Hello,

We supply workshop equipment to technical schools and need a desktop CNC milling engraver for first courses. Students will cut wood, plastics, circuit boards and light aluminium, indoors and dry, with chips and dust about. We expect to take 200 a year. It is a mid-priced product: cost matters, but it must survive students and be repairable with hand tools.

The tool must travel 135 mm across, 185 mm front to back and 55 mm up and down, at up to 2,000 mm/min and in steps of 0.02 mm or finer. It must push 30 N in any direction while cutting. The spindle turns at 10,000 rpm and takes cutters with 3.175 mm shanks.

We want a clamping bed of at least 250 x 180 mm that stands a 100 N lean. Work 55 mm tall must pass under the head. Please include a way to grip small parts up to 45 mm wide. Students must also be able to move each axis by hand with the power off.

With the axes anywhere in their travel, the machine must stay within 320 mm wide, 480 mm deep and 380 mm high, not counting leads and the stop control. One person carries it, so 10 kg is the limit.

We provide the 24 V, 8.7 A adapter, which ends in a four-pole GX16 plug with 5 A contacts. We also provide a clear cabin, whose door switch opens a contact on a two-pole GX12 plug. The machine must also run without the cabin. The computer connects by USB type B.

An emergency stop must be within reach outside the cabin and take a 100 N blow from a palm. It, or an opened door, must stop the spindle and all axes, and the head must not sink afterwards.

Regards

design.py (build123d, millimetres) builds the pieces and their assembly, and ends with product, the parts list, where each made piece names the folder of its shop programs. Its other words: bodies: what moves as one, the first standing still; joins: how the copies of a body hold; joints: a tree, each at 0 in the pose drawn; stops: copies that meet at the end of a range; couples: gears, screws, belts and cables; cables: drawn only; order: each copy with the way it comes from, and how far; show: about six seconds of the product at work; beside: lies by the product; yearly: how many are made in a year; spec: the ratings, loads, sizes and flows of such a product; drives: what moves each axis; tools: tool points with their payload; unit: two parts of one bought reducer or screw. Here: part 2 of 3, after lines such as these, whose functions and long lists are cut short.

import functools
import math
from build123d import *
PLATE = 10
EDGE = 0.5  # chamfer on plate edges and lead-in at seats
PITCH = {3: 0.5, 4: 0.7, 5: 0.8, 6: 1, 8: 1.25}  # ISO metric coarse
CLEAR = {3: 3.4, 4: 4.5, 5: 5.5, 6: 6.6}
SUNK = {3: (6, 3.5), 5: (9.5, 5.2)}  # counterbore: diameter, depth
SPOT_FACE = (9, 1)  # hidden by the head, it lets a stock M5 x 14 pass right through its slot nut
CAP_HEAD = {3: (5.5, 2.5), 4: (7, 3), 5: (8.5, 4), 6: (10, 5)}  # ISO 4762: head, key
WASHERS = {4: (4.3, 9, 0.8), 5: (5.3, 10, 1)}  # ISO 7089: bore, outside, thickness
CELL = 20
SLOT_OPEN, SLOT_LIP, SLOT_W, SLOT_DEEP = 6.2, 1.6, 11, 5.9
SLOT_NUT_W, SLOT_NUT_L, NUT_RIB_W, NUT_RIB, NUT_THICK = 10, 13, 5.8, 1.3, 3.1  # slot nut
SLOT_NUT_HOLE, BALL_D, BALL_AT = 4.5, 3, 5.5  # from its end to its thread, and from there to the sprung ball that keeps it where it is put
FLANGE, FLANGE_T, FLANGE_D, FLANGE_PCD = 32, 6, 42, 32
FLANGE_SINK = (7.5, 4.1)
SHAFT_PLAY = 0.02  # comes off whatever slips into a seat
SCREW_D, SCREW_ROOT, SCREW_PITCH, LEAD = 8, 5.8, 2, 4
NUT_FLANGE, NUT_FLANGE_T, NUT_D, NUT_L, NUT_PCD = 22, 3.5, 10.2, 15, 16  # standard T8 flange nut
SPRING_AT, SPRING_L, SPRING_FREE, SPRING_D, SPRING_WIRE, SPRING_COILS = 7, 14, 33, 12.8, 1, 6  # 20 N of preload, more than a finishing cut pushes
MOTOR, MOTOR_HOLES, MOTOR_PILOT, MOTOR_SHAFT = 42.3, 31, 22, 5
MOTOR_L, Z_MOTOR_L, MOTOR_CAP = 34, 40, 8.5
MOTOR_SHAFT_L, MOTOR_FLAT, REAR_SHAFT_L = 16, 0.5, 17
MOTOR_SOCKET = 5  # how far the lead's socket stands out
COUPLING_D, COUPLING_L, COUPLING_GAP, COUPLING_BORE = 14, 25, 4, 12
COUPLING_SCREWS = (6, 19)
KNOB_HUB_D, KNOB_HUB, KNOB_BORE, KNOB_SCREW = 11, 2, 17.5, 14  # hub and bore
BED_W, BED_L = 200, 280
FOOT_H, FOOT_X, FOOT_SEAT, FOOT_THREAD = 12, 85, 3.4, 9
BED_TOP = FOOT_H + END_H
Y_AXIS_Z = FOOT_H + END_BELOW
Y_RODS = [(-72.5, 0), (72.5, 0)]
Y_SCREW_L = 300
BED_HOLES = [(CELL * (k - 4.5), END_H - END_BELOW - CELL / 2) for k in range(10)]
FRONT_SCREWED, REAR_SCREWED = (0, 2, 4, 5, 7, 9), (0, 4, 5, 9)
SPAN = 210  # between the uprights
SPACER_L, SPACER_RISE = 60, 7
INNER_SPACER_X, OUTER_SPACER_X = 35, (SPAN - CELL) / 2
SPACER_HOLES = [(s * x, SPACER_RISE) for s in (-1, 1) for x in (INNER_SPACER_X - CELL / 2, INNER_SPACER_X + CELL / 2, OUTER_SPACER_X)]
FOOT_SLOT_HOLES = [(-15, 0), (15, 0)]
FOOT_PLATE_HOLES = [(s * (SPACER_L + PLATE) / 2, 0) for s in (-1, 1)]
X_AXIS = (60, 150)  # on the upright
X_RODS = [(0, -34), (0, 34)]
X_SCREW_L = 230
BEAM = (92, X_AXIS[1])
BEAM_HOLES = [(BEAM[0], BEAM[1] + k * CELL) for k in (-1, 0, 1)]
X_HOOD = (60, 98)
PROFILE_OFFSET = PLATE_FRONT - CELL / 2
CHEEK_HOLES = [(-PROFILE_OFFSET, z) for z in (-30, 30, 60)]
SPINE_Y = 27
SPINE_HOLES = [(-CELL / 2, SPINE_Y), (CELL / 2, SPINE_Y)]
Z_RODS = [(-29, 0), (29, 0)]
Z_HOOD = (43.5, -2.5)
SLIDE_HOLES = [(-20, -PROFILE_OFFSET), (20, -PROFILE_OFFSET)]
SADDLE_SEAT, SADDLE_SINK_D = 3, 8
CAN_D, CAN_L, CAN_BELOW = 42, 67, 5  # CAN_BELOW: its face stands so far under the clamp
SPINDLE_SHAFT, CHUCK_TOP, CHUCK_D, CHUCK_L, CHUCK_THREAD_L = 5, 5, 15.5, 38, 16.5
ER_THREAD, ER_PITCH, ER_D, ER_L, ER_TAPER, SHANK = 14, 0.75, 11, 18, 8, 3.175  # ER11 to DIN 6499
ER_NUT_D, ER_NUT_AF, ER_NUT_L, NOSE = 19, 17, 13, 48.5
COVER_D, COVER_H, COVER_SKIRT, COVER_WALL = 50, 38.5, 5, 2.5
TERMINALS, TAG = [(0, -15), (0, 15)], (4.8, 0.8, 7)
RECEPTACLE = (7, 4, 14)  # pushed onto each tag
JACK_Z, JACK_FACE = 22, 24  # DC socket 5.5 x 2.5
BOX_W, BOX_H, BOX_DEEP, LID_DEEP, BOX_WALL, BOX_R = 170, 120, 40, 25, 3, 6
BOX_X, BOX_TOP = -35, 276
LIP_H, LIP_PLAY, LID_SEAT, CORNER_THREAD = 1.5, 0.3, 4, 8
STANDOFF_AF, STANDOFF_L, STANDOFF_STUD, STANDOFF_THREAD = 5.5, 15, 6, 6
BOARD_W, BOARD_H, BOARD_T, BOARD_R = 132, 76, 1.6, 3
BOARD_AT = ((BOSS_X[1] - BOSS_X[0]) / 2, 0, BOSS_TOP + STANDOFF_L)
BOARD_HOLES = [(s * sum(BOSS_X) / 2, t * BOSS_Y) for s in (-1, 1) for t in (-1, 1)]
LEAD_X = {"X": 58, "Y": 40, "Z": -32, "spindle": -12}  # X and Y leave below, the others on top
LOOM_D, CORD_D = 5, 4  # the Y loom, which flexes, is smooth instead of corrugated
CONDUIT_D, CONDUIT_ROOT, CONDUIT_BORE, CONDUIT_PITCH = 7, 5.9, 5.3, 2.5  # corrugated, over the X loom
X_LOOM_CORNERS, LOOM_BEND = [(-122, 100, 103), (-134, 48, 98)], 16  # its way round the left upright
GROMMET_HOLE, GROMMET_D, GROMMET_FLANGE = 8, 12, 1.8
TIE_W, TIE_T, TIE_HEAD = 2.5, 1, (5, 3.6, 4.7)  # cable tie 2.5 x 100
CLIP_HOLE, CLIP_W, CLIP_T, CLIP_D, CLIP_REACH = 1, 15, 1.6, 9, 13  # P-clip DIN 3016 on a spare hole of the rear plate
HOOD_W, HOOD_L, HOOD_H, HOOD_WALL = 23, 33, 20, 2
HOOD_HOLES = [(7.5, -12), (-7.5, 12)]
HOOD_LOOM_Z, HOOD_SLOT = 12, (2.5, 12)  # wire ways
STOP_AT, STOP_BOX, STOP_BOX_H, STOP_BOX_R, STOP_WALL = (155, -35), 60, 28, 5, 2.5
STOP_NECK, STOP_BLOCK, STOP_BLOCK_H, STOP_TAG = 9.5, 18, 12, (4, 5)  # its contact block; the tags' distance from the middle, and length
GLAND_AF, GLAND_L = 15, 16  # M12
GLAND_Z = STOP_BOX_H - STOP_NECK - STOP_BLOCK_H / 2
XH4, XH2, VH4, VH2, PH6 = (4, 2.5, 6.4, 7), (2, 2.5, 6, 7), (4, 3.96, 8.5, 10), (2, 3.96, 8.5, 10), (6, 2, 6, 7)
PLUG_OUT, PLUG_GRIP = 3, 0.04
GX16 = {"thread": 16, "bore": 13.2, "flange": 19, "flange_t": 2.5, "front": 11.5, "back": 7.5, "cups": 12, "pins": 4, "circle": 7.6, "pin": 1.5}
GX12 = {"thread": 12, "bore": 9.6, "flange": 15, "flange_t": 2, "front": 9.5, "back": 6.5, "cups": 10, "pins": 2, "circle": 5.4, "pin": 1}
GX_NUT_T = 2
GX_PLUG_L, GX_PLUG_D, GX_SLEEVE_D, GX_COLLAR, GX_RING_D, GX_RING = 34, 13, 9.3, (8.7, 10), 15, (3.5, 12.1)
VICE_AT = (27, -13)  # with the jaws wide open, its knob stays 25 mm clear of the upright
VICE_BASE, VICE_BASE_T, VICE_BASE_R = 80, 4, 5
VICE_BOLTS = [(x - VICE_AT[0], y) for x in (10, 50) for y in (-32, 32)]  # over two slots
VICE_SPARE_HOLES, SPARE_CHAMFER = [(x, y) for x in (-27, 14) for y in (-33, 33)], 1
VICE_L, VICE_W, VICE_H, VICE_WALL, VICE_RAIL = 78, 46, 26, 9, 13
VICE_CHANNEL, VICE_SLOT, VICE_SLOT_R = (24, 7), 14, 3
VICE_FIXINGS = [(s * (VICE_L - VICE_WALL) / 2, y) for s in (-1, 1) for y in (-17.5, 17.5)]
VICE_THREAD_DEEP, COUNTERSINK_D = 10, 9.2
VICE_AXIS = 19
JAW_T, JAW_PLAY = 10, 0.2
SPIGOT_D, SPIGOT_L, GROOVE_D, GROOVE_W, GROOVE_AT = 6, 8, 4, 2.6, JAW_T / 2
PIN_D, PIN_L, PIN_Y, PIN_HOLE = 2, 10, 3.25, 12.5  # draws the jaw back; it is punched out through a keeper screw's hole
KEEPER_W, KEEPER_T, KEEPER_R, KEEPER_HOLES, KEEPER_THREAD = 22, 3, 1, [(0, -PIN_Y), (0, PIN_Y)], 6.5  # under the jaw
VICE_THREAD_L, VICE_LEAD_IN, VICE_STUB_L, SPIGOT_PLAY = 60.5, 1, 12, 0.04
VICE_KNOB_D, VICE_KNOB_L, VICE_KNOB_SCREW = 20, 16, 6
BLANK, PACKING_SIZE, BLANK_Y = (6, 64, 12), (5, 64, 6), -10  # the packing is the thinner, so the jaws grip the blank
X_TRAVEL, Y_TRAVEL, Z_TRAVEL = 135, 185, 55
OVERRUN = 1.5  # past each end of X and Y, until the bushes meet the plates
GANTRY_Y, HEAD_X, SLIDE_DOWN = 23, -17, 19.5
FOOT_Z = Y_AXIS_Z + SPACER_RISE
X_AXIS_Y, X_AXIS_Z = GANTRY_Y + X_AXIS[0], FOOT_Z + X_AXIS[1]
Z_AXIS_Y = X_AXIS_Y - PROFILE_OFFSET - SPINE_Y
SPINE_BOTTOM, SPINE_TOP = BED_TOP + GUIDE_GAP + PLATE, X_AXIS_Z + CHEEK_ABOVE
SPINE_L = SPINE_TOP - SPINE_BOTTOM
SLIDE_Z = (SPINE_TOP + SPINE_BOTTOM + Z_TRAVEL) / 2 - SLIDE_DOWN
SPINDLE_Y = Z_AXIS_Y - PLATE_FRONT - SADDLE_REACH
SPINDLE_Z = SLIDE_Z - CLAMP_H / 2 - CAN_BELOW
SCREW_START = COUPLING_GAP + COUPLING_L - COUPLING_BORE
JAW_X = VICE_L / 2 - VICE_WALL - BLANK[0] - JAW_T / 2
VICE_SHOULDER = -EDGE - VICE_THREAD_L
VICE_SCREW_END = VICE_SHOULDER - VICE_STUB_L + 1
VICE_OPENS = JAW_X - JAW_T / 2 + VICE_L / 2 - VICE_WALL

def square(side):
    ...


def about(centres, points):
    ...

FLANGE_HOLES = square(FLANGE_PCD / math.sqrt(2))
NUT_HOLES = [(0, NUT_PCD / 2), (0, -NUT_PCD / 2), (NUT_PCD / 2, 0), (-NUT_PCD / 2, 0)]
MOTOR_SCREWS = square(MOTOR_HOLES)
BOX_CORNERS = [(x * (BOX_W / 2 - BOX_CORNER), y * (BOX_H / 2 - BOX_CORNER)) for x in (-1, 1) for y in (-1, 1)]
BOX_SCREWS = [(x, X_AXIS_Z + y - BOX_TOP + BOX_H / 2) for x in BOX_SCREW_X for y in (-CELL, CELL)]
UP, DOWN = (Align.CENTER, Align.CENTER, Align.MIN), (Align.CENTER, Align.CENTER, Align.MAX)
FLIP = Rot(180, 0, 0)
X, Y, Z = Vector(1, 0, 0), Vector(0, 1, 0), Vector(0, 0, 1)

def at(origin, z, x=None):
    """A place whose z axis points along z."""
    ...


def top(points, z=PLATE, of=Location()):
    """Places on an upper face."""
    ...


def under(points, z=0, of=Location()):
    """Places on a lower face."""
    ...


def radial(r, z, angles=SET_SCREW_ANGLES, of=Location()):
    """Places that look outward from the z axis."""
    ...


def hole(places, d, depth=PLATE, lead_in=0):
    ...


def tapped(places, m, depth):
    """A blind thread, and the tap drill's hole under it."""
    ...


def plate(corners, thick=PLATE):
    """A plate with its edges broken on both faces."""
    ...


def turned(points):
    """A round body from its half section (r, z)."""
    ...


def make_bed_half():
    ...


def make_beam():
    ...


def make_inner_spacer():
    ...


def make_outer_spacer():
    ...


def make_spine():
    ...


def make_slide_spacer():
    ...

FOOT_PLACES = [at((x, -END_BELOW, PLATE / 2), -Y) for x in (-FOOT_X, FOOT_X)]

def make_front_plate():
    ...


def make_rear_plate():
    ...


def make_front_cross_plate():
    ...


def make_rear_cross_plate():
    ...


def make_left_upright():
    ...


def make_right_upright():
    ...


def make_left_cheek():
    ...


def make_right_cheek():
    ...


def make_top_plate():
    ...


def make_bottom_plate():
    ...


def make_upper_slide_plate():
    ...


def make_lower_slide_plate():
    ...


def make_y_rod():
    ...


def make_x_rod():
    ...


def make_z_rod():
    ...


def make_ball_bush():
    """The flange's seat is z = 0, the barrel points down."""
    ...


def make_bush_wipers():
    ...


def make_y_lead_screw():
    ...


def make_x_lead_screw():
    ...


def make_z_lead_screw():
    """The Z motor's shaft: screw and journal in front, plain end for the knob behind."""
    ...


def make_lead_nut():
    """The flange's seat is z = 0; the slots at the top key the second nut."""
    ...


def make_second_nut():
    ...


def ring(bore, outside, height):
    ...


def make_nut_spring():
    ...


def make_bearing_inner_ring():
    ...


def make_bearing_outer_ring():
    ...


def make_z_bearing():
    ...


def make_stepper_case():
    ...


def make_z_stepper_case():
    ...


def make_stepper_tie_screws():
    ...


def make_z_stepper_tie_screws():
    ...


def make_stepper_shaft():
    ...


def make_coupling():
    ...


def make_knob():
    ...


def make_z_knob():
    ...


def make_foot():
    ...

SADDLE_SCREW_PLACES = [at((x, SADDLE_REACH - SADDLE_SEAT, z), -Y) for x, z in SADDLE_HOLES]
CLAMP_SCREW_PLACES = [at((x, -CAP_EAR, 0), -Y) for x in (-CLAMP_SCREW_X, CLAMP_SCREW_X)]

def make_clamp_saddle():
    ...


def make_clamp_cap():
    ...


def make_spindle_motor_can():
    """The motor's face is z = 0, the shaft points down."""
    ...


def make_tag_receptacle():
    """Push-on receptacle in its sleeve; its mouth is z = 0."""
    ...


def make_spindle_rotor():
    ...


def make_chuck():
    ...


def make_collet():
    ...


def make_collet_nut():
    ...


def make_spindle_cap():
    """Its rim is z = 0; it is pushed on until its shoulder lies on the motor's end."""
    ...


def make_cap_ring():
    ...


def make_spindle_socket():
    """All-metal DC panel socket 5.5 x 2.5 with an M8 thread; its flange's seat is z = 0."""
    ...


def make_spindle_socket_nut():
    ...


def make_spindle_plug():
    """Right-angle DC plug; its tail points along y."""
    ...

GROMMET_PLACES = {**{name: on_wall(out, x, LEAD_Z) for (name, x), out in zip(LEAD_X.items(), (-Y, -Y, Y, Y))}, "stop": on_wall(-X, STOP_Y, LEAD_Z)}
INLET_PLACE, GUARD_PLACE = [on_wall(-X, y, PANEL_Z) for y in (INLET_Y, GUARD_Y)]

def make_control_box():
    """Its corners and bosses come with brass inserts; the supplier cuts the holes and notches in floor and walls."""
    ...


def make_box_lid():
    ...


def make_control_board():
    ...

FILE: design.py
def make_cable_hood():
    """Open below, with a hole for the loom in one end and a slot for the motor's wires in one side."""
    with BuildPart() as hood:
        with BuildSketch():
            RectangleRounded(HOOD_W, HOOD_L, 2)
        extrude(amount=HOOD_H)
        fillet(hood.edges().group_by(Axis.Z)[-1], 1)
        with BuildSketch():
            Rectangle(HOOD_W - 2 * HOOD_WALL, HOOD_L - 2 * HOOD_WALL)
            with Locations(HOOD_HOLES):
                Rectangle(7, 7, mode=Mode.SUBTRACT)
        extrude(amount=HOOD_H - HOOD_WALL, mode=Mode.SUBTRACT)
        hole(top(HOOD_HOLES, HOOD_H), CLEAR[3], HOOD_H)
        with Locations(top(HOOD_HOLES, HOOD_H)):
            Cone(1.5, 3.4, 1.9, align=DOWN, mode=Mode.SUBTRACT)
        hole([at((0, -HOOD_L / 2, HOOD_LOOM_Z), -Y)], LOOM_D + 1.5, HOOD_WALL)
        with Locations((HOOD_W / 2, HOOD_SLOT[0], HOOD_SLOT[1])):
            Box(2 * HOOD_WALL, 9, 4, mode=Mode.SUBTRACT)
    return hood.part


def make_grommet():
    r, rim, back = GROMMET_HOLE / 2, GROMMET_D / 2, -BOX_WALL - GROMMET_FLANGE
    with BuildPart() as grommet:
        add(turned([(LOOM_D / 2, GROMMET_FLANGE), (rim, GROMMET_FLANGE), (rim, 0), (r, 0), (r, -BOX_WALL), (rim, -BOX_WALL), (rim, back), (LOOM_D / 2, back)]))
        fillet(grommet.edges().filter_by(GeomType.CIRCLE).group_by(SortBy.RADIUS)[-1], 0.7)
    return grommet.part


def make_loom_conduit():
    """It lies along the X loom, from the box's grommet into the hood's hole, which squeezes its last rib."""
    sizes = [CONDUIT_ROOT, CONDUIT_D, CONDUIT_D, CONDUIT_ROOT] * round(X_LOOM.length / CONDUIT_PITCH)
    with BuildPart() as conduit:
        for k, d in enumerate(sizes):
            along = k / (len(sizes) - 1)
            with BuildSketch(Plane(X_LOOM @ along, x_dir=(X_LOOM % along).cross(X), z_dir=X_LOOM % along)):
                Circle(d / 2)
        loft(ruled=True)
        with BuildSketch(X_LOOM ^ 0):
            Circle(CONDUIT_BORE / 2)
        sweep(path=X_LOOM, mode=Mode.SUBTRACT)
    return conduit.part


def make_cable_tie(bundle):
    """Drawn tight round a cable that runs along z; the head's side is z = 0."""
    r = bundle / 2
    with BuildPart() as tie:
        with BuildSketch(Plane.XY.offset(TIE_HEAD[2] / 2)):
            Circle(r + TIE_T)
            Rectangle(r + TIE_T, r + TIE_T, align=Align.MAX)
            Circle(r, mode=Mode.SUBTRACT)
            Rectangle(r, r, align=Align.MAX, mode=Mode.SUBTRACT)
        extrude(amount=TIE_W / 2, both=True)
        with BuildSketch():
            with Locations((-r - TIE_T / 2, -r - TIE_HEAD[1] / 2)):
                RectangleRounded(*TIE_HEAD[:2], 0.4)
        extrude(amount=TIE_HEAD[2])
    return tie.part


def make_loom_clip():
    """Its screw hole is on the z axis, and the loom runs along x."""
    with BuildPart() as clip:
        with BuildSketch(Plane.YZ):
            with Locations((-CLIP_REACH, CLIP_D / 2)):
                Circle(CLIP_D / 2)
                Circle(LOOM_D / 2, mode=Mode.SUBTRACT)
            Rectangle(CLIP_REACH, CLIP_T, align=(Align.MAX, Align.MIN))
        extrude(amount=CLIP_W / 2, both=True)
        Cylinder(CLIP_W / 2, CLIP_T, align=UP)
        hole(top([(0, 0)], CLIP_T), 6.4, CLIP_T)
    return clip.part


def socket_width(kind):
    return (kind[0] - 1) * kind[1] + 5


def make_socket(kind):
    """JST board socket; its mouth is z = 0, with a keyway at +y."""
    poles, pitch, thick, deep = kind
    with BuildPart() as socket:
        Box(socket_width(kind), thick, deep, align=DOWN)
        Box(socket_width(kind) - 1.6, thick - 1.6, deep - 1, align=DOWN, mode=Mode.SUBTRACT)
        with Locations((0, thick / 2)):
            Box(1.4, 2, deep - 1, align=DOWN, mode=Mode.SUBTRACT)
    return socket.part


def make_plug(kind):
    poles, pitch, thick, deep = kind
    with BuildPart() as plug:
        with Locations((0, 0, PLUG_OUT)):
            Box(socket_width(kind) - 1.6 + PLUG_GRIP, thick - 1.6, deep - 1 + PLUG_OUT, align=DOWN)
            Box(socket_width(kind), thick - 1.6, 1, align=DOWN)
        with Locations((0, thick / 2 - 0.8, PLUG_OUT)):
            Box(1.2, 1.2, deep - 1 + PLUG_OUT, align=DOWN)
    return plug.part


def make_stop_box():
    """It stands on z = 0, with the cord's gland in the wall that faces +y."""
    gland = at((0, STOP_BOX / 2, GLAND_Z), Y, X)
    with BuildPart() as box:
        with BuildSketch():
            RectangleRounded(STOP_BOX, STOP_BOX, STOP_BOX_R)
        extrude(amount=STOP_BOX_H)
        fillet(box.edges().group_by(Axis.Z)[-1], 2)
        with BuildSketch(Plane.XY.offset(STOP_WALL)):
            RectangleRounded(STOP_BOX - 2 * STOP_WALL, STOP_BOX - 2 * STOP_WALL, STOP_BOX_R - STOP_WALL)
        extrude(amount=STOP_BOX_H - 2 * STOP_WALL, mode=Mode.SUBTRACT)
        with BuildSketch(gland):
            RegularPolygon(GLAND_AF / 2, 6, major_radius=False)
        extrude(amount=0.7 * GLAND_L)
        with Locations(gland):
            Cone(GLAND_AF / 2, GLAND_AF / 3, GLAND_L, align=UP)
        hole([gland * Pos(0, 0, GLAND_L)], CORD_D, GLAND_L + STOP_WALL)
        hole(top([(0, 0)], STOP_BOX_H), 16.2, STOP_WALL)
    return box.part


def make_stop_body():
    """16 mm emergency stop; the panel's front is z = 0."""
    return turned([(0, -STOP_NECK), (8, -STOP_NECK), (8, 0), (10, 0), (10, 4), (9, 5), (6.7, 5), (6.7, 0), (0, 0)])


def make_stop_head():
    with BuildPart() as head:
        add(turned([(0, 4.2), (6.6, 4.2), (6.6, 13), (15, 13), (15, 27), (0, 27)]))
        fillet(head.edges().group_by(Axis.Z)[-1], 7)
    return head.part


def make_stop_contacts():
    with BuildPart() as contacts:
        with Locations((0, 0, -STOP_NECK)):
            Box(STOP_BLOCK, STOP_BLOCK, STOP_BLOCK_H, align=DOWN)
        fillet(contacts.edges().filter_by(Axis.Z), 2)
        with Locations([at((s * STOP_TAG[0], STOP_BLOCK / 2, GLAND_Z - STOP_BOX_H), Y, X) for s in (-1, 1)]):
            Box(2.8, 0.5, STOP_TAG[1], align=UP)
    return contacts.part


def gx_pins(kind):
    return [(p.position.X, p.position.Y) for p in PolarLocations(kind["circle"] / 2, kind["pins"], 90 + 180 / kind["pins"]).local_locations]


def make_gx_shell(kind):
    """The panel's back is z = 0; the keyway is at +y."""
    bore, r, flange, seat = kind["bore"] / 2, kind["thread"] / 2, kind["flange"] / 2, -kind["flange_t"]
    with BuildPart() as shell:
        add(turned([(bore, -kind["back"]), (r, -kind["back"]), (r, seat), (flange, seat), (flange, 0), (r, 0), (r, kind["front"]), (bore, kind["front"])]))
        with Locations((0, bore, 1)):
            Box(2.2, 1.2, kind["front"], align=UP, mode=Mode.SUBTRACT)
    return shell.part


def make_gx_insert(kind):
    with BuildPart() as insert:
        with Locations((0, 0, 1)):
            Cylinder((kind["bore"] + PLUG_GRIP) / 2, kind["back"] + 1, align=DOWN)
        with Locations(top(gx_pins(kind), -kind["cups"])):
            Cylinder(kind["pin"] / 2, kind["cups"] + kind["front"] - 2, align=UP)
    return insert.part


def make_guard_plug_body():
    """Its front end is z = 0; a wire link joins its two contacts."""
    sleeve, collar, body, tail = GX_SLEEVE_D / 2, GX_SLEEVE_D / 2 + 0.7, GX_PLUG_D / 2, 4.5
    with BuildPart() as plug:
        add(turned([(0, 0), (sleeve, 0), (sleeve, GX_COLLAR[0]), (collar, GX_COLLAR[0]), (collar, GX_COLLAR[1]), (sleeve, GX_COLLAR[1]), (sleeve, GX_RING[1] + 0.1), (body, GX_RING[1] + 0.1),
                    (body, GX_PLUG_L - 11), (tail, GX_PLUG_L - 8), (tail, GX_PLUG_L), (0, GX_PLUG_L)]))
        with Locations((0, sleeve - 0.2)):
            Box(1.8, 0.9, GX_COLLAR[0], align=UP)
        with Locations((0, 0, GX_PLUG_L - 3.5)):
            Box(GX_PLUG_D, 5, 5)
        hole(under(gx_pins(GX12)), GX12["pin"] + 0.06, GX_COLLAR[0])
    return plug.part


def make_guard_plug_ring():
    with BuildPart() as nut:
        with BuildSketch(Plane.XY.offset(GX_RING[0])):
            Circle(GX_RING_D / 2)
            with PolarLocations(GX_RING_D / 2, 30):
                Rectangle(0.7, 0.8, mode=Mode.SUBTRACT)
            Circle(GX_SLEEVE_D / 2 + 0.1, mode=Mode.SUBTRACT)
        extrude(amount=GX_RING[1] - GX_RING[0])
        hole(under([(0, 0)]), GX12["thread"], GX_COLLAR[1])
    return nut.part


def make_panel_nut(thread, flats, thick):
    with BuildPart() as nut:
        with BuildSketch():
            RegularPolygon(flats / 2, 6, major_radius=False, rotation=30)
            Circle(thread / 2, mode=Mode.SUBTRACT)
        extrude(amount=thick)
    return nut.part


# ---------------------------------------------------------------- vice

def make_vice_base():
    with BuildPart() as base:
        add(plate([(x, y, VICE_BASE_R) for x, y in [square(VICE_BASE)[k] for k in (0, 2, 3, 1)]], VICE_BASE_T))
        hole(top(VICE_BOLTS + VICE_FIXINGS, VICE_BASE_T), CLEAR[4], VICE_BASE_T)
        hole(top(VICE_SPARE_HOLES, VICE_BASE_T), CLEAR[6], VICE_BASE_T, SPARE_CHAMFER)
        hole(under(VICE_FIXINGS), CLEAR[4], VICE_BASE_T, (COUNTERSINK_D - CLEAR[4]) / 2)
    return base.part


VICE_NUT_PLACE = at((-VICE_L / 2, 0, VICE_AXIS), -X)


def make_vice_body():
    gap = VICE_L - 2 * VICE_WALL
    with BuildPart() as body:
        Box(VICE_L, VICE_W, VICE_H, align=UP)
        with Locations((0, 0, VICE_RAIL)):
            Box(gap, VICE_W, VICE_H, align=UP, mode=Mode.SUBTRACT)
        Box(VICE_L, *VICE_CHANNEL, align=UP, mode=Mode.SUBTRACT)
        with BuildSketch():
            RectangleRounded(gap, VICE_SLOT, VICE_SLOT_R)
        extrude(amount=VICE_RAIL, mode=Mode.SUBTRACT)
        hole([VICE_NUT_PLACE], 8, VICE_WALL)
        tapped(under(VICE_FIXINGS), 4, VICE_THREAD_DEEP)
    return body.part


JAW_TONGUE = VICE_RAIL - VICE_CHANNEL[1] + JAW_PLAY
JAW_BORE_PLACE = at((-JAW_T / 2, 0, VICE_AXIS - VICE_RAIL), -X)
PIN_PLACE = Pos(0, PIN_Y, VICE_H - VICE_RAIL)


def make_vice_jaw():
    """Its sliding face is z = 0; the tongue runs in the body's slot."""
    with BuildPart() as jaw:
        Box(JAW_T, VICE_W, VICE_H - VICE_RAIL, align=UP)
        with BuildSketch():
            RectangleRounded(JAW_T, VICE_SLOT - JAW_PLAY, VICE_SLOT_R + 0.2)
        extrude(amount=-JAW_TONGUE)
        hole([JAW_BORE_PLACE], SPIGOT_D, SPIGOT_L, EDGE)
        hole([PIN_PLACE], PIN_D, PIN_HOLE)
        tapped(under(KEEPER_HOLES, -JAW_TONGUE), 3, KEEPER_THREAD)
    return jaw.part


def make_vice_keeper():
    with BuildPart() as keeper:
        with BuildSketch():
            RectangleRounded(JAW_T, KEEPER_W, KEEPER_R)
        extrude(amount=KEEPER_T)
        hole(top(KEEPER_HOLES, KEEPER_T), CLEAR[3], KEEPER_T)
    return keeper.part


def make_vice_screw():
    """M8, from the knob's seat to the spigot that pushes the jaw; z = 0 is the jaw's back."""
    r, groove, near, far = (SPIGOT_D - SPIGOT_PLAY) / 2, GROOVE_D / 2, GROOVE_AT - GROOVE_W / 2, GROOVE_AT + GROOVE_W / 2
    return turned([(0, VICE_SCREW_END), (r - EDGE, VICE_SCREW_END), (r, VICE_SCREW_END + EDGE), (r, VICE_SHOULDER), (4, VICE_SHOULDER + VICE_LEAD_IN), (4, -EDGE - VICE_LEAD_IN), (r, -EDGE),
                   (r, near), (groove, near), (groove, far), (r, far), (r, SPIGOT_L - EDGE), (r - EDGE, SPIGOT_L), (0, SPIGOT_L)])


def make_vice_knob():
    with BuildPart() as body:
        Cylinder(VICE_KNOB_D / 2, VICE_KNOB_L, align=UP)
        chamfer(body.edges().filter_by(GeomType.CIRCLE), 1)
        hole(under([(0, 0)]), SPIGOT_D, VICE_STUB_L, 0.2)
        hole(radial(VICE_KNOB_D / 2, VICE_KNOB_SCREW, [0]), 4, VICE_KNOB_D / 2)
    return body.part


def strip(sides):
    with BuildPart() as bar:
        Box(*sides, align=UP)
    return bar.part


def make_acrylic_blank():
    return strip(BLANK)


def make_packing_strip():
    return strip(PACKING_SIZE)


# ---------------------------------------------------------------- fasteners

def shank_and_socket(m, length, key, z, depth):
    tip = 0.12 * min(m, 5)
    with BuildPart() as shank:
        Cylinder(m / 2, length, align=DOWN)
        chamfer(shank.edges().group_by(Axis.Z)[0], tip)
    with BuildPart() as socket:
        with BuildSketch(Plane.XY.offset(z)):
            RegularPolygon(key / 2, 6, major_radius=False)
        extrude(amount=-depth)
    return shank.part, socket.part


@functools.cache
def make_cap_screw(m, length):
    head, key = CAP_HEAD[m]
    shank, socket = shank_and_socket(m, length, key, m, 0.55 * m)
    with BuildPart() as screw:
        Cylinder(head / 2, m, align=UP)
        chamfer(screw.edges().group_by(Axis.Z)[-1], 0.09 * m)
        add(shank)
        add(socket, mode=Mode.SUBTRACT)
    return screw.part


@functools.cache
def make_set_screw(length):
    shank, socket = shank_and_socket(4, length, 2, 0, 0.39 * length)
    with BuildPart() as screw:
        add(shank)
        add(socket, mode=Mode.SUBTRACT)
    return screw.part


def make_countersunk_screw(m, length):
    shank, socket = shank_and_socket(m, length, m / 2 + 0.5, 0, 0.44 * m)
    with BuildPart() as screw:
        Cone(m / 2, 1.12 * m, 0.62 * m, align=DOWN)
        add(shank)
        add(socket, mode=Mode.SUBTRACT)
    return screw.part


def make_slot_nut(m):
    """For slot 6: the slot runs along x, its lips lie on z = 0, and the ball bears on its floor."""
    half = SLOT_NUT_W / 2
    with BuildPart() as nut:
        with BuildSketch(Plane.YZ.offset(-SLOT_NUT_HOLE)):
            Polygon((-half, 0), (-half, 1 - NUT_THICK), (1 - half, -NUT_THICK), (half - 1, -NUT_THICK), (half, 1 - NUT_THICK), (half, 0), align=None)
            Rectangle(NUT_RIB_W, NUT_RIB, align=(Align.CENTER, Align.MIN))
        extrude(amount=SLOT_NUT_L)
        with Locations((BALL_AT, 0, SLOT_LIP - SLOT_DEEP + BALL_D / 2)):
            Sphere(BALL_D / 2)
        hole(top([(0, 0)], NUT_RIB), m, NUT_RIB + NUT_THICK)
    return nut.part


def make_standoff():
    """Its shoulder is z = 0, with the stud below."""
    with BuildPart() as post:
        with BuildSketch():
            RegularPolygon(STANDOFF_AF / 2, 6, major_radius=False)
        extrude(amount=STANDOFF_L)
        Cylinder(3 / 2, STANDOFF_STUD, align=DOWN)
        hole(top([(0, 0)], STANDOFF_L), 3, STANDOFF_THREAD)
    return post.part


def make_washer(m):
    return ring(*WASHERS[m])


def make_spring_pin():
    with BuildPart() as pin:
        Cylinder(PIN_D / 2, PIN_L, align=DOWN)
        chamfer(pin.edges().filter_by(GeomType.CIRCLE), 0.45, 0.2)
        Cylinder(PIN_D / 2 - 0.4, PIN_L, align=DOWN, mode=Mode.SUBTRACT)
        with Locations((0, PIN_D / 2)):
            Box(0.24, PIN_D, PIN_L, align=DOWN, mode=Mode.SUBTRACT)
    return pin.part


# ---------------------------------------------------------------- where everything sits

FRONT, REAR = at((0, -BED_L / 2, Y_AXIS_Z), -Y, X), at((0, BED_L / 2, Y_AXIS_Z), Y, -X)
CROSS_FRONT, CROSS_REAR = at((0, GANTRY_Y - SPACER_L / 2, Y_AXIS_Z), -Y, X), at((0, GANTRY_Y + SPACER_L / 2, Y_AXIS_Z), Y, -X)
LEFT, RIGHT = [at((x, GANTRY_Y, FOOT_Z), X, Y) for x in (-SPAN / 2 - PLATE, SPAN / 2)]
LEFT_CHEEK, RIGHT_CHEEK = [at((HEAD_X + x, X_AXIS_Y, X_AXIS_Z), X, Y) for x in (-CELL - PLATE, CELL)]
TOP, BOTTOM = Pos(HEAD_X, Z_AXIS_Y, SPINE_TOP), Pos(HEAD_X, Z_AXIS_Y, SPINE_BOTTOM - PLATE)
UPPER, LOWER = at((HEAD_X, Z_AXIS_Y, SLIDE_Z + CELL), Z, X), Pos(HEAD_X, Z_AXIS_Y, SLIDE_Z - CELL) * Rot(0, 180, 0)
CLAMP, SPINDLE = Pos(HEAD_X, SPINDLE_Y, SLIDE_Z), Pos(HEAD_X, SPINDLE_Y, SPINDLE_Z)
COVER = SPINDLE * Pos(0, 0, CAN_L - COVER_SKIRT)
JACK = radial(JACK_FACE, JACK_Z, [0], COVER)[0]
SPINDLE_PLUG = JACK * Rot(0, 0, -25)
Y_MOTOR = at((0, BED_L / 2 + PLATE, Y_AXIS_Z), -Y, Z)
X_MOTOR = at((-SPAN / 2 - PLATE, X_AXIS_Y, X_AXIS_Z), X, Y)
Z_MOTOR = at((HEAD_X, Z_AXIS_Y, SPINE_TOP + PLATE), -Z, -Y)
SHAFTS = [Y_MOTOR, X_MOTOR * Rot(0, 0, 135)]  # turned so that a key reaches the set screws
COUPLINGS = [shaft * Pos(0, 0, COUPLING_GAP) for shaft in SHAFTS]
KNOBS = [FRONT * Pos(0, 0, PLATE), RIGHT * Pos(*X_AXIS, PLATE)]
Z_KNOB = Z_MOTOR * Pos(0, 0, -Z_MOTOR_L - 1) * FLIP * Rot(0, 0, -90)
BEARINGS = [k * FLIP for k in KNOBS]
NUTS = [p * FLIP for p in (CROSS_FRONT, RIGHT_CHEEK, UPPER)]
BUSHES = top(Y_RODS, of=CROSS_FRONT) + top(Y_RODS, of=CROSS_REAR) + under(X_RODS, of=LEFT_CHEEK) + top(X_RODS, of=RIGHT_CHEEK) + top(Z_RODS, of=UPPER) + top(Z_RODS, of=LOWER)
FEET = [end * p * FLIP for end in (FRONT, REAR) for p in FOOT_PLACES]
BOX = at((BOX_X, GANTRY_Y + BEAM[0] + CELL / 2, BOX_TOP - BOX_H / 2), Y, -X)
LID = BOX * Pos(0, 0, BOX_DEEP + LID_DEEP) * FLIP
BOARD = BOX * Pos(*BOARD_AT)
HOODS = [LEFT * at((*X_HOOD, 0), -Z, Y), TOP * Pos(*Z_HOOD, PLATE) * Rot(0, 0, 180)]
MOTOR_PLUGS = [m * at((0, -MOTOR / 2 - MOTOR_SOCKET, MOTOR_CAP / 2 - length), -Y, X) for m, length in ((Y_MOTOR, MOTOR_L), (X_MOTOR, MOTOR_L), (Z_MOTOR, Z_MOTOR_L))]
INLET, GUARD = [BOX * place * Pos(0, 0, -BOX_WALL) for place in (INLET_PLACE, GUARD_PLACE)]
STOP_FOOT = Pos(*STOP_AT)
STOP, GLAND = STOP_FOOT * Pos(0, 0, STOP_BOX_H), STOP_FOOT * at((0, STOP_BOX / 2, GLAND_Z), Y, X)
GUARD_PLUG = GUARD * Pos(0, 0, BOX_WALL + GX_NUT_T - GX_RING[0])
HOOD_MOUTHS = [hood * at((0, -HOOD_L / 2, HOOD_LOOM_Z), -Y, X) for hood in HOODS]
X_LOOM_START, X_LOOM_END = (BOX * GROMMET_PLACES["X"] * Pos(0, 0, GROMMET_FLANGE + EDGE)).position, (HOOD_MOUTHS[0] * Pos(0, 0, -HOOD_WALL)).position
X_LOOM = FilletPolyline(X_LOOM_START, X_LOOM_START - Z * (LOOM_BEND + 4), *X_LOOM_CORNERS, X_LOOM_END - Y * (LOOM_BEND + 4), X_LOOM_END, radius=LOOM_BEND).wire()
BEHIND_GROMMET = Pos(0, 0, -BOX_WALL - GROMMET_FLANGE) * FLIP
LOOM_TIES = [BOX * GROMMET_PLACES[axis] * BEHIND_GROMMET for axis in "XYZ"] + [mouth * Pos(0, 0, -HOOD_WALL) * FLIP * Rot(0, 0, -90) for mouth in HOOD_MOUTHS]
CORD_TIES = [BOX * GROMMET_PLACES[cord] * side for cord, side in (("spindle", BEHIND_GROMMET), ("spindle", Pos(0, 0, GROMMET_FLANGE) * Rot(0, 0, 135)), ("stop", BEHIND_GROMMET))]
CLIP = REAR * Pos(*BED_HOLES[CLIP_HOLE], PLATE)
CLIP_EYE = CLIP * at((0, -CLIP_REACH, CLIP_D / 2), X)
VICE_FOOT = Pos(*VICE_AT, BED_TOP)
VICE = VICE_FOOT * Pos(0, 0, VICE_BASE_T)
JAW = VICE * Pos(JAW_X, 0, VICE_RAIL)
VICE_SCREW = JAW * at((-JAW_T / 2, 0, VICE_AXIS - VICE_RAIL), X, Z)
VICE_KNOB = VICE_SCREW * Pos(0, 0, VICE_SHOULDER) * FLIP
PACKING = VICE * Pos(JAW_X + (JAW_T + BLANK[0]) / 2, BLANK_Y, VICE_RAIL)

# Sockets on the board: mouth (x, y) and the way it faces; those that face up stand on the board
BOARD_SOCKETS = {
    "Y": (XH4, (LEAD_X["Y"] - BOARD_AT[0], -BOARD_H / 2), -Y),
    "X": (XH4, (LEAD_X["X"] - BOARD_AT[0], -BOARD_H / 2), -Y),
    "Z": (XH4, (LEAD_X["Z"] - BOARD_AT[0], BOARD_H / 2), Y),
    "spindle": (VH2, (LEAD_X["spindle"] - BOARD_AT[0], BOARD_H / 2), Y),
    "supply": (VH4, (-60, -3.5), Z),
    "stop": (XH2, (-52, -33), Z),
    "guard": (XH2, (-61, 14), Z),
}


def board_socket(name):
    kind, (x, y), way = BOARD_SOCKETS[name]
    if way == Z:
        return BOARD * Pos(x, y, BOARD_T + kind[3]) * Rot(0, 0, 90)
    return BOARD * at((x, y, BOARD_T + kind[2] / 2), way, Z.cross(way))


def in_slot(screws, grip, along):
    """The slot nuts of screws that pass through grip."""
    return [at((p * Pos(0, 0, -grip - SLOT_LIP)).position, p.z_axis.direction, along) for p in screws]


# Fasteners by the joint that they close
M6X20 = {"rear bed": top([BED_HOLES[k] for k in REAR_SCREWED], of=REAR), "front bed": top([BED_HOLES[k] for k in FRONT_SCREWED], of=FRONT), "clip": top([(0, 0)], CLIP_T, CLIP)}
M5X20 = {
    "rear rods": top(Y_RODS, of=REAR), "front rods": top(Y_RODS, of=FRONT),
    "front spacers": top(SPACER_HOLES, of=CROSS_FRONT), "rear spacers": top(SPACER_HOLES, of=CROSS_REAR),
    "left beam": under(BEAM_HOLES, of=LEFT), "left rods": under(about([X_AXIS], X_RODS), of=LEFT), "right ties": top(BEAM_HOLES + about([X_AXIS], X_RODS), of=RIGHT),
}
M5X16 = {
    "left foot": under(FOOT_PLATE_HOLES, of=LEFT), "right foot": top(FOOT_PLATE_HOLES, of=RIGHT),
    "top plate": top(Z_RODS + SPINE_HOLES, PLATE - SUNK[5][1], TOP), "bottom plate": under(Z_RODS + SPINE_HOLES, SUNK[5][1], BOTTOM),
    "clamp": [CLAMP * p for p in CLAMP_SCREW_PLACES],
}
PLATE_GRIP, BOX_GRIP, VICE_GRIP = PLATE - SPOT_FACE[1], BOX_WALL + WASHERS[5][2], VICE_BASE_T + WASHERS[4][2]
M5X14 = {
    "left foot": under(FOOT_SLOT_HOLES, SPOT_FACE[1], LEFT), "right foot": top(FOOT_SLOT_HOLES, PLATE_GRIP, RIGHT),
    "left cheek": under(CHEEK_HOLES, SPOT_FACE[1], LEFT_CHEEK), "right cheek": top(CHEEK_HOLES, PLATE_GRIP, RIGHT_CHEEK),
    "upper plate": top(SLIDE_HOLES, PLATE_GRIP, UPPER), "lower plate": top(SLIDE_HOLES, PLATE_GRIP, LOWER),
}
M5X8 = top(BOX_SCREWS, BOX_GRIP, BOX)
M4X10 = {
    **{f"bushes {k}": [p for bush in BUSHES[2 * k:2 * k + 2] for p in top(FLANGE_HOLES, FLANGE_T - FLANGE_SINK[1], bush)] for k in range(6)},
    "feet": [p for foot in FEET for p in under([(0, 0)], -FOOT_SEAT, foot)],
}
SADDLE_SCREWS = [CLAMP * p for p in SADDLE_SCREW_PLACES]
VICE_BOLT_PLACES = top(VICE_BOLTS, VICE_GRIP, VICE_FOOT)
M3X10 = {
    **{f"{axis} motor": top(MOTOR_SCREWS, PLATE - SUNK[3][1], motor) for axis, motor in zip("YXZ", (Y_MOTOR, X_MOTOR, Z_MOTOR))},
    **{f"{axis} nut": top(NUT_HOLES[:2], NUT_FLANGE_T, nut) for axis, nut in zip("YXZ", NUTS)},
}
SET_M4X4 = {
    axis: radial(MOTOR_SHAFT / 2 - MOTOR_FLAT + 4, COUPLING_SCREWS[0], [0], sleeve) + radial((MOTOR_SHAFT - SHAFT_PLAY) / 2 + 4, COUPLING_SCREWS[0], [90], sleeve)
    for axis, sleeve in zip("YX", COUPLINGS)
}
SET_M4X3 = {axis: radial((SCREW_D - SHAFT_PLAY) / 2 + 3, COUPLING_SCREWS[1], of=sleeve) for axis, sleeve in zip("YX", COUPLINGS)}
SET_M4X12 = {axis: radial((bore - SHAFT_PLAY) / 2 + 12, KNOB_SCREW, of=place) for axis, bore, place in zip("YXZ", (SCREW_D, SCREW_D, MOTOR_SHAFT), KNOBS + [Z_KNOB])}
NUTS_M5 = {
    **{name: in_slot(screws, PLATE_GRIP, {"foot": Y, "cheek": Z, "plate": X}[name.split()[1]]) for name, screws in M5X14.items()},
    "box": in_slot(M5X8, BOX_GRIP, X),
}

NUTS_M4 = {"vice": in_slot(VICE_BOLT_PLACES, VICE_GRIP, Y), "saddle": in_slot(SADDLE_SCREWS, SADDLE_SEAT, X)}


def placed(piece, places):
    """Copies of a piece; places is a list, or lists by name."""
    if isinstance(places, dict):
        places = [p for some in places.values() for p in some]
    return [p * piece for p in places]


if __name__ == "__main__":
    assembly = Compound(children=[
        FRONT * make_front_plate(),  # Front plate-1
        REAR * make_rear_plate(),  # Rear plate-1
        *placed(make_bed_half(), [at((s * BED_W / 4, 0, BED_TOP - CELL / 2), -Y, X) for s in (-1, 1)]),  # Bed half
        *placed(make_foot(), FEET),  # Foot
        *placed(make_y_rod(), top(Y_RODS, -BED_L / 2, FRONT)),  # Y rod
        CROSS_FRONT * make_front_cross_plate(),  # Front cross plate-1
        CROSS_REAR * make_rear_cross_plate(),  # Rear cross plate-1
        *placed(make_inner_spacer(), top([(s * INNER_SPACER_X, SPACER_RISE) for s in (-1, 1)], -SPACER_L / 2, CROSS_FRONT)),  # Inner spacer
        *placed(make_outer_spacer(), top([(s * OUTER_SPACER_X, SPACER_RISE) for s in (-1, 1)], -SPACER_L / 2, CROSS_FRONT)),  # Outer spacer
        LEFT * make_left_upright(),  # Left upright-1
        RIGHT * make_right_upright(),  # Right upright-1
        RIGHT * Pos(*BEAM, -SPAN / 2) * Rot(0, 0, 90) * make_beam(),  # Beam-1
        *placed(make_x_rod(), top(about([X_AXIS], X_RODS), -SPAN / 2, RIGHT)),  # X rod
        LEFT_CHEEK * make_left_cheek(),  # Left cheek-1
        RIGHT_CHEEK * make_right_cheek(),  # Right cheek-1
        TOP * Pos(0, SPINE_Y, -SPINE_L / 2) * make_spine(),  # Spine-1
        TOP * make_top_plate(),  # Top plate-1
        BOTTOM * make_bottom_plate(),  # Bottom plate-1
        *placed(make_z_rod(), top(Z_RODS, -SPINE_L / 2, TOP)),  # Z rod
        UPPER * make_upper_slide_plate(),  # Upper slide plate-1
        LOWER * make_lower_slide_plate(),  # Lower slide plate-1
        at((HEAD_X, Z_AXIS_Y - PROFILE_OFFSET, SLIDE_Z), X, Z) * make_slide_spacer(),  # Slide spacer-1
        CLAMP * make_clamp_saddle(),  # Clamp saddle-1
        CLAMP * make_clamp_cap(),  # Clamp cap-1
        *placed(make_ball_bush(), BUSHES),  # Ball bush
        *placed(make_bush_wipers(), BUSHES),  # Bush wipers
        *placed(make_stepper_case(), [Y_MOTOR, X_MOTOR]),  # Stepper case
        *placed(make_stepper_tie_screws(), [Y_MOTOR, X_MOTOR]),  # Stepper tie screws
        *placed(make_stepper_shaft(), SHAFTS),  # Stepper shaft
        *placed(make_coupling(), COUPLINGS),  # Coupling
        Y_MOTOR * Pos(0, 0, SCREW_START) * make_y_lead_screw(),  # Y lead screw-1
        X_MOTOR * Pos(0, 0, SCREW_START) * make_x_lead_screw(),  # X lead screw-1
        NUTS[0] * make_lead_nut(),  # Y lead nut-1
        NUTS[0] * make_second_nut(),  # Y second nut-1
        NUTS[1] * make_lead_nut(),  # X lead nut-1
        NUTS[1] * make_second_nut(),  # X second nut-1
        Z_MOTOR * make_z_stepper_case(),  # Z stepper case-1
        Z_MOTOR * make_z_stepper_tie_screws(),  # Z stepper tie screws-1
        Z_MOTOR * make_z_lead_screw(),  # Z lead screw-1
        NUTS[2] * make_lead_nut(),  # Z lead nut-1
        NUTS[2] * make_second_nut(),  # Z second nut-1
        *placed(make_nut_spring(), [p * Pos(0, 0, SPRING_AT) for p in NUTS]),  # Nut spring
        *placed(make_bearing_outer_ring(), BEARINGS),  # Bearing outer ring
        *placed(make_bearing_inner_ring(), BEARINGS),  # Bearing inner ring
        BOTTOM * Pos(0, 0, PLATE) * FLIP * make_z_bearing(),  # Z bearing-1
        *placed(make_knob(), KNOBS),  # Knob
        Z_KNOB * make_z_knob(),  # Z knob-1
        SPINDLE * make_spindle_motor_can(),  # Spindle motor can-1
        SPINDLE * make_spindle_rotor(),  # Spindle rotor-1
        SPINDLE * make_chuck(),  # Chuck-1
        SPINDLE * make_collet(),  # Collet-1
        SPINDLE * make_collet_nut(),  # Collet nut-1
        COVER * make_spindle_cap(),  # Spindle cap-1
        COVER * Pos(0, 0, COVER_SKIRT / 2) * make_cap_ring(),  # Cap ring-1
        JACK * make_spindle_socket(),  # Spindle socket-1
        JACK * Pos(0, 0, -5) * make_spindle_socket_nut(),  # Spindle socket nut-1
        SPINDLE_PLUG * make_spindle_plug(),  # Spindle plug-1
        *placed(make_tag_receptacle(), top(TERMINALS, CAN_L, SPINDLE)),  # Tag receptacle
        BOX * make_control_box(),  # Control box-1
        LID * make_box_lid(),  # Box lid-1
        BOARD * make_control_board(),  # Control board-1
        *placed(make_cable_hood(), HOODS),  # Cable hood
        *placed(make_grommet(), [BOX * p for p in GROMMET_PLACES.values()]),  # Grommet
        *placed(make_cable_tie(LOOM_D), LOOM_TIES),  # Loom tie
        *placed(make_cable_tie(CORD_D), CORD_TIES),  # Cord tie
        make_loom_conduit(),  # Loom conduit-1
        CLIP * make_loom_clip(),  # Loom clip-1
        *placed(make_plug(PH6), MOTOR_PLUGS),  # Motor plug
        *placed(make_socket(XH4), [board_socket(k) for k in "YXZ"]),  # Driver socket
        *placed(make_plug(XH4), [board_socket(k) for k in "YXZ"]),  # Driver plug
        board_socket("spindle") * make_socket(VH2),  # Power socket-1
        board_socket("spindle") * make_plug(VH2),  # Power plug-1
        board_socket("supply") * make_socket(VH4),  # Supply socket-1
        board_socket("supply") * make_plug(VH4),  # Supply plug-1
        *placed(make_socket(XH2), [board_socket(k) for k in ("stop", "guard")]),  # Signal socket
        *placed(make_plug(XH2), [board_socket(k) for k in ("stop", "guard")]),  # Signal plug
        STOP_FOOT * make_stop_box(),  # Stop button box-1
        STOP * make_stop_body(),  # Stop button body-1
        STOP * make_stop_head(),  # Stop button head-1
        STOP * make_stop_contacts(),  # Stop button contacts-1
        STOP * Pos(0, 0, -STOP_WALL - 4) * make_panel_nut(16, 19, 4),  # Stop button nut-1
        INLET * make_gx_shell(GX16),  # Supply inlet shell-1
        INLET * make_gx_insert(GX16),  # Supply inlet pins-1
        INLET * Pos(0, 0, BOX_WALL) * make_panel_nut(16, 18, GX_NUT_T),  # Supply inlet nut-1
        GUARD * make_gx_shell(GX12),  # Guard socket shell-1
        GUARD * make_gx_insert(GX12),  # Guard socket pins-1
        GUARD * Pos(0, 0, BOX_WALL) * make_panel_nut(12, 14, GX_NUT_T),  # Guard socket nut-1
        GUARD_PLUG * make_guard_plug_body(),  # Guard plug body-1
        GUARD_PLUG * make_guard_plug_ring(),  # Guard plug ring-1
        VICE_FOOT * make_vice_base(),  # Vice base-1
        VICE * make_vice_body(),  # Vice body-1
        JAW * make_vice_jaw(),  # Vice jaw-1
        JAW * Pos(0, 0, -JAW_TONGUE - KEEPER_T) * make_vice_keeper(),  # Vice keeper-1
        VICE_SCREW * make_vice_screw(),  # Vice screw-1
        VICE_KNOB * make_vice_knob(),  # Vice knob-1
        JAW * PIN_PLACE * make_spring_pin(),  # Spring pin-1
        PACKING * make_packing_strip(),  # Packing strip-1
        PACKING * Pos(0, 0, PACKING_SIZE[2]) * make_acrylic_blank(),  # Acrylic blank-1
        *placed(make_cap_screw(6, 20), M6X20),  # Screw M6x20
        *placed(make_cap_screw(5, 20), M5X20),  # Screw M5x20
        *placed(make_cap_screw(5, 16), M5X16),  # Screw M5x16
        *placed(make_cap_screw(5, 14), M5X14),  # Screw M5x14
        *placed(make_cap_screw(5, 8), M5X8),  # Screw M5x8
        *placed(make_cap_screw(4, 10), under(BOX_CORNERS, LID_DEEP - LID_SEAT, LID)),  # Lid screw
        *placed(make_cap_screw(4, 10), M4X10),  # Screw M4x10
        *placed(make_cap_screw(4, 8), SADDLE_SCREWS),  # Screw M4x8
        *placed(make_cap_screw(4, 10), VICE_BOLT_PLACES),  # Vice bolt
        *placed(make_cap_screw(3, 10), M3X10),  # Screw M3x10
        *placed(make_cap_screw(3, 8), under(KEEPER_HOLES, -JAW_TONGUE - KEEPER_T, JAW)),  # Screw M3x8
        *placed(make_cap_screw(3, 6), top(BOARD_HOLES, BOARD_T, BOARD)),  # Screw M3x6
        *placed(make_countersunk_screw(3, 25), [p for hood in HOODS for p in top(HOOD_HOLES, HOOD_H, hood)]),  # Hood screw
        *placed(make_countersunk_screw(4, 12), under(VICE_FIXINGS, 0.1, VICE_FOOT)),  # Vice body screw
        *placed(make_set_screw(3), SET_M4X3),  # Set screw M4x3
        *placed(make_set_screw(4), SET_M4X4),  # Set screw M4x4
        *placed(make_set_screw(12), SET_M4X12),  # Set screw M4x12
        *placed(make_set_screw(6), radial((SPIGOT_D - SPIGOT_PLAY) / 2 + 6, VICE_KNOB_SCREW, [0], VICE_KNOB)),  # Set screw M4x6
        *placed(make_slot_nut(5), NUTS_M5),  # Slot nut M5
        *placed(make_slot_nut(4), NUTS_M4),  # Slot nut M4
        *placed(make_washer(5), top(BOX_SCREWS, BOX_WALL, BOX)),  # Washer M5
        *placed(make_washer(4), top(VICE_BOLTS, VICE_BASE_T, VICE_FOOT)),  # Washer M4
        *placed(make_standoff(), top(BOARD_HOLES, -STANDOFF_L, BOARD)),  # Standoff
    ])


# ---------------------------------------------------------------- product

def copies(piece, *numbers):
    return [f"{piece}-{k}" for k in numbers]


def span(piece, first, last):
    return copies(piece, *range(first, last + 1))


def some(piece, places, *names):
    """The copies of a fastener that close the named joints."""
    joints = [name for name, group in places.items() for _ in group]
    return [f"{piece}-{k}" for k, name in enumerate(joints, 1) if name in names]


m6x20, m5x20, m5x16, m5x14, m4x10, m3x10, set3, set4, set12, nuts5, nuts4 = [functools.partial(some, *pair) for pair in (
    ("Screw M6x20", M6X20), ("Screw M5x20", M5X20), ("Screw M5x16", M5X16), ("Screw M5x14", M5X14), ("Screw M4x10", M4X10), ("Screw M3x10", M3X10),
    ("Set screw M4x3", SET_M4X3), ("Set screw M4x4", SET_M4X4), ("Set screw M4x12", SET_M4X12), ("Slot nut M5", NUTS_M5), ("Slot nut M4", NUTS_M4))]


def bushes(pair):
    return span("Ball bush", 2 * pair + 1, 2 * pair + 2) + span("Bush wipers", 2 * pair + 1, 2 * pair + 2)


def point(place, x=0, y=0, z=0):
    return [round(v, 3) for v in (place * Pos(x, y, z)).position]


def facing(place):
    return place.z_axis.direction


def made(name, material, finish, **more):
    return {name: {"folder": name.lower().replace(" ", "_"), "material": material, "finish": finish, **more}}


def bought(name, material, finish, grams, **more):
    return {"bought": name, "material": material, "finish": finish, "grams": grams, **more}


def thread(male, d, pitch, z0, z1, x=0, y=0):
    return {"male": male, "d": d, "pitch": pitch, "from": [x, y, z0], "to": [x, y, z1]}


def put(names, way=None, travel=30, **more):
    names = [names] if isinstance(names, str) else names
    return {"put": names, **({"from": [round(v, 4) for v in way], "travel": travel} if way else {}), **more}


def group(name, *steps):
    return {"group": name, "steps": list(steps)}


def set_screws(names, places):
    return [put(name, facing(p), 20) for name, p in zip(names, places)]


def bushed_plate(name, pair, out, axis=None):
    """A plate with its two bushes on the side that looks out, and its nut on the other; a loose lead screw goes straight in, and holds the second nut."""
    steps = [put(name), put(bushes(pair), out), put(m4x10(f"bushes {pair}"), out, 15)]
    if axis:
        steps += [put(f"{axis} lead nut-1", -out), put(m3x10(f"{axis} nut"), -out), put(f"Nut spring-{'YXZ'.index(axis) + 1}", -out), put(f"{axis} second nut-1", -out)]
    if axis in ("X", "Y"):
        steps.append(put(f"{axis} lead screw-1", out, Y_SCREW_L))
    return group(name[:-2].lower(), *steps)


def stepper(axis, k, way):
    return group(f"{axis} drive", put(copies("Stepper case", k) + copies("Stepper tie screws", k) + copies("Stepper shaft", k)), put(f"Coupling-{k}", way),
                 *set_screws(set4(axis), SET_M4X4[axis]))


def cable(d, finish, *stations):
    """Stations are (body, point) or (body, point, direction); a direction that is left out runs from the point before to the next."""
    points = [Vector(*s[1]) for s in stations]
    ways = [s[2] if len(s) > 2 else (points[k + 1] - points[k]).normalized() + (points[k] - points[k - 1]).normalized() for k, s in enumerate(stations)]
    return {"d": d, "finish": finish, "through": [[s[0], list(s[1]), [round(v, 3) for v in Vector(*w).normalized()]] for s, w in zip(stations, ways)]}


def leaving(body, place, x=0, y=0, z=PLUG_OUT):
    return body, point(place, x, y, z), facing(place)


def entering(body, place, x=0, y=0, z=PLUG_OUT):
    return body, point(place, x, y, z), -facing(place)


def out_of_box(name):
    return leaving("gantry", board_socket(name)), leaving("gantry", BOX * GROMMET_PLACES[name], z=-8), leaving("gantry", BOX * GROMMET_PLACES[name], z=5 if name == "spindle" else 2)


RED, SILVER, BLACK, DULL = "#b8232a anodised aluminium", "aluminium", "#1e1f22 anodised aluminium", "#868b91 anodised aluminium"
CREAM, GREY = "#e6cba6 plastic", "#a2a9b0 plastic"
ALLOY, EXTRUDED, STAINLESS = "aluminium 6061-T6", "aluminium 6063-T6", "stainless steel"
STEPPER = "NEMA stepper motor 17, 42 x 34, D shaft 5 x 16, 0.26 N m, 1.3 A"
Z_STEPPER = "lead screw stepper motor 17 x 40, 0.42 N m, 1.7 A, Tr8 x 4 with end journal, rear shaft, flanged nut and keyed second nut"
Y_SCREW, X_SCREW = [f"lead screw Tr8 x 4, two starts, {length} long, with flanged nut and keyed second nut" for length in (Y_SCREW_L, X_SCREW_L)]
BUSH = "linear ball bush LMK12UU, 12 x 21 x 30, square flange, 410 N"
SPINDLE_MOTOR = "brushed DC spindle motor 775, 24 V 150 W, 10000 rpm, 45 mm neck"
CHUCK = "collet chuck ER11-A for a 5 mm shaft, 13 mm spanner flats, with nut and 3.175 mm collet"
JACK_NAME = "high-current DC panel socket DC-099, all metal, 5.5 x 2.5, M8, 30 V 10 A"
STOP_NAME = "emergency stop button 16 mm, 30 mm head, twist release, 1 NC, 3 A, in a box 60 x 60 x 28 with cable gland"
ENCLOSURE = f"stock ABS enclosure {BOX_W} x {BOX_H} x {BOX_DEEP + LID_DEEP} with brass inserts, machined by its supplier"
INLET_NAME = "GX16 panel socket, 4 pins, 125 V, 5 A a pin"
GUARD_NAME = "GX12 panel socket, 2 pins, 125 V 5 A"
GUARD_PLUG_NAME = "GX12 cable plug, 2 contacts, 125 V 5 A"
MOTOR_THREADS = [thread(False, 3, PITCH[3], 0, -4.5, x, y) for x, y in MOTOR_SCREWS]
WIRE_COLOURS = ("black plastic", "#1f8a5a plastic", "#c0281e plastic", "#2456b0 plastic")
WIRE_X = (-3, -1, 1, 3)
CAP_LEAD = [(-9, 2, 20, -X), (-9, 15, 23, X), (0, 15, RECEPTACLE[2], -Z)]  # a loop long enough for the cap to lie beside the motor while the receptacles are pushed on
ARCH_R, ARCH_UP = 7, 7  # the supply's wires arch under the lid, long enough for their plug to lift off
SUPPLY_LEAD = [(ARCH_R + ARCH_R * math.cos(math.radians(a)), ARCH_UP + ARCH_R * math.sin(math.radians(a)), Y.rotate(Axis.Z, a)) for a in (0, 60, 120, 180)]
BOARD_PLUGS = [(kind, k + 1) for kind, n in (("Driver", 3), ("Power", 1), ("Supply", 1), ("Signal", 2)) for k in range(n)]
X_RANGE = [s * (X_TRAVEL / 2 + OVERRUN) - HEAD_X for s in (-1, 1)]
Y_RANGE = [s * (Y_TRAVEL / 2 + OVERRUN) - GANTRY_Y for s in (-1, 1)]
Z_RANGE = [SLIDE_DOWN - Z_TRAVEL, SLIDE_DOWN]
VICE_TURNS = VICE_OPENS / PITCH[8] * 360
FEED = 2000 / 60


SPRING_FORCE = 81500 * SPRING_WIRE ** 4 / (8 * (SPRING_D - SPRING_WIRE) ** 3 * SPRING_COILS) * (SPRING_FREE - SPRING_L)
FRICTION_ANGLE = 17  # brass on a screw that has run dry: 35% efficiency


def thrust(torque):
    """What a motor's torque in N m gives on the screw, after the drag of both nuts under their spring."""
    radius = (SCREW_D - SCREW_PITCH / 2) / 2
    friction, lead = math.radians(FRICTION_ANGLE), math.atan(LEAD / (2 * math.pi * radius))
    driven, trailing = radius * math.tan(friction + lead), radius * math.tan(friction - lead)
    return round((1000 * torque - SPRING_FORCE * (driven + trailing)) / driven)


product = {
    "name": "Desktop CNC milling engraver",
    "yearly": 200,
    "pieces": {
        **{k: v for name in ("Front plate", "Rear plate", "Front cross plate", "Rear cross plate", "Left upright", "Right upright", "Left cheek", "Right cheek", "Top plate",
                             "Bottom plate", "Upper slide plate", "Lower slide plate", "Coupling") for k, v in made(name, ALLOY, RED).items()},
        **{k: v for name in ("Bed half", "Inner spacer", "Outer spacer", "Beam", "Spine", "Slide spacer") for k, v in made(name, EXTRUDED, SILVER).items()},
        **{k: v for name in ("Y rod", "X rod", "Z rod") for k, v in made(name, "hardened shaft steel", "ground steel").items()},  # cut from shafting that comes ground and chromed
        **made("Clamp saddle", ALLOY, SILVER),
        **made("Clamp cap", ALLOY, SILVER),
        **made("Knob", ALLOY, BLACK),
        **made("Z knob", ALLOY, BLACK),
        **made("Nut spring", "spring steel", "steel"),
        **made("Spindle cap", "PA12", "#dc6a2c plastic"),
        **made("Cable hood", "PA12", CREAM),
        **made("Control board", "FR4", "#b01c24 plastic"),
        **made("Vice base", ALLOY, BLACK),
        **made("Vice body", ALLOY, DULL, threads=[{"male": False, "d": 8, "pitch": PITCH[8], "from": point(VICE_NUT_PLACE), "to": point(VICE_NUT_PLACE, z=-VICE_WALL)}]),
        **made("Vice jaw", ALLOY, DULL),
        **made("Vice keeper", "brass C260", "brass"),
        **made("Vice screw", "free-cutting steel 11SMnPb30", "blackened steel", threads=[thread(True, 8, PITCH[8], -EDGE, VICE_SHOULDER)]),
        **made("Vice knob", "free-cutting steel 11SMnPb30", "blackened steel"),
        "Acrylic blank": bought("acrylic workpiece 64 x 12 x 6", "acrylic", "clear", 5.4, prop=True),
        "Packing strip": bought("acetal packing strip 64 x 6 x 5", "acetal (POM)", "#ece3c4 plastic", 2.7, prop=True),
        "Foot": bought("rubber foot 20 x 12 with moulded-in washer, screw hole M4, 20 kg", "rubber", "black rubber", 3.5),
        "Ball bush": bought(BUSH, "bearing steel", "nickel", 60),
        "Bush wipers": bought(BUSH, "rubber NBR", "black rubber", 0.6),
        "Stepper case": bought(STEPPER, "die-cast aluminium and laminated steel", "black paint", 205, threads=MOTOR_THREADS),
        "Stepper tie screws": bought(STEPPER, "steel", "zinc steel", 1.4),
        "Stepper shaft": bought(STEPPER, "stainless steel 303", "ground steel", 9),
        "Y lead screw": bought(Y_SCREW, "stainless steel 304", STAINLESS, 91),
        "X lead screw": bought(X_SCREW, "stainless steel 304", STAINLESS, 70),
        **{f"{axis} {part}": bought(unit, "brass", "brass", grams) for axis, unit in zip("YXZ", (Y_SCREW, X_SCREW, Z_STEPPER)) for part, grams in (("lead nut", 14), ("second nut", 6))},
        "Z stepper case": bought(Z_STEPPER, "die-cast aluminium and laminated steel", "black paint", 267, threads=MOTOR_THREADS),
        "Z stepper tie screws": bought(Z_STEPPER, "steel", "zinc steel", 1.4),
        "Z lead screw": bought(Z_STEPPER, "stainless steel 304", STAINLESS, 52),
        "Bearing outer ring": {"bought": "BEARING 698"},
        "Bearing inner ring": {"bought": "BEARING 698"},
        "Z bearing": {"bought": "BEARING 625"},  # one piece, though its inner ring turns with the screw, which floats in it endwise
        "Cap ring": {"bought": "ORING 42x2"},
        "Spindle motor can": bought(SPINDLE_MOTOR, "steel", "black paint", 235),
        "Spindle rotor": bought(SPINDLE_MOTOR, "steel", "steel", 150),
        "Chuck": bought(CHUCK, "hardened steel", "blackened steel", 36, threads=[thread(True, ER_THREAD, ER_PITCH, CHUCK_THREAD_L - CHUCK_TOP - CHUCK_L, -CHUCK_TOP - CHUCK_L)]),
        "Collet": bought(CHUCK, "spring steel", "ground steel", 7),
        "Collet nut": bought(CHUCK, "hardened steel", "blackened steel", 14, threads=[thread(False, ER_THREAD, ER_PITCH, ER_NUT_L - NOSE, 3.5 - NOSE)]),
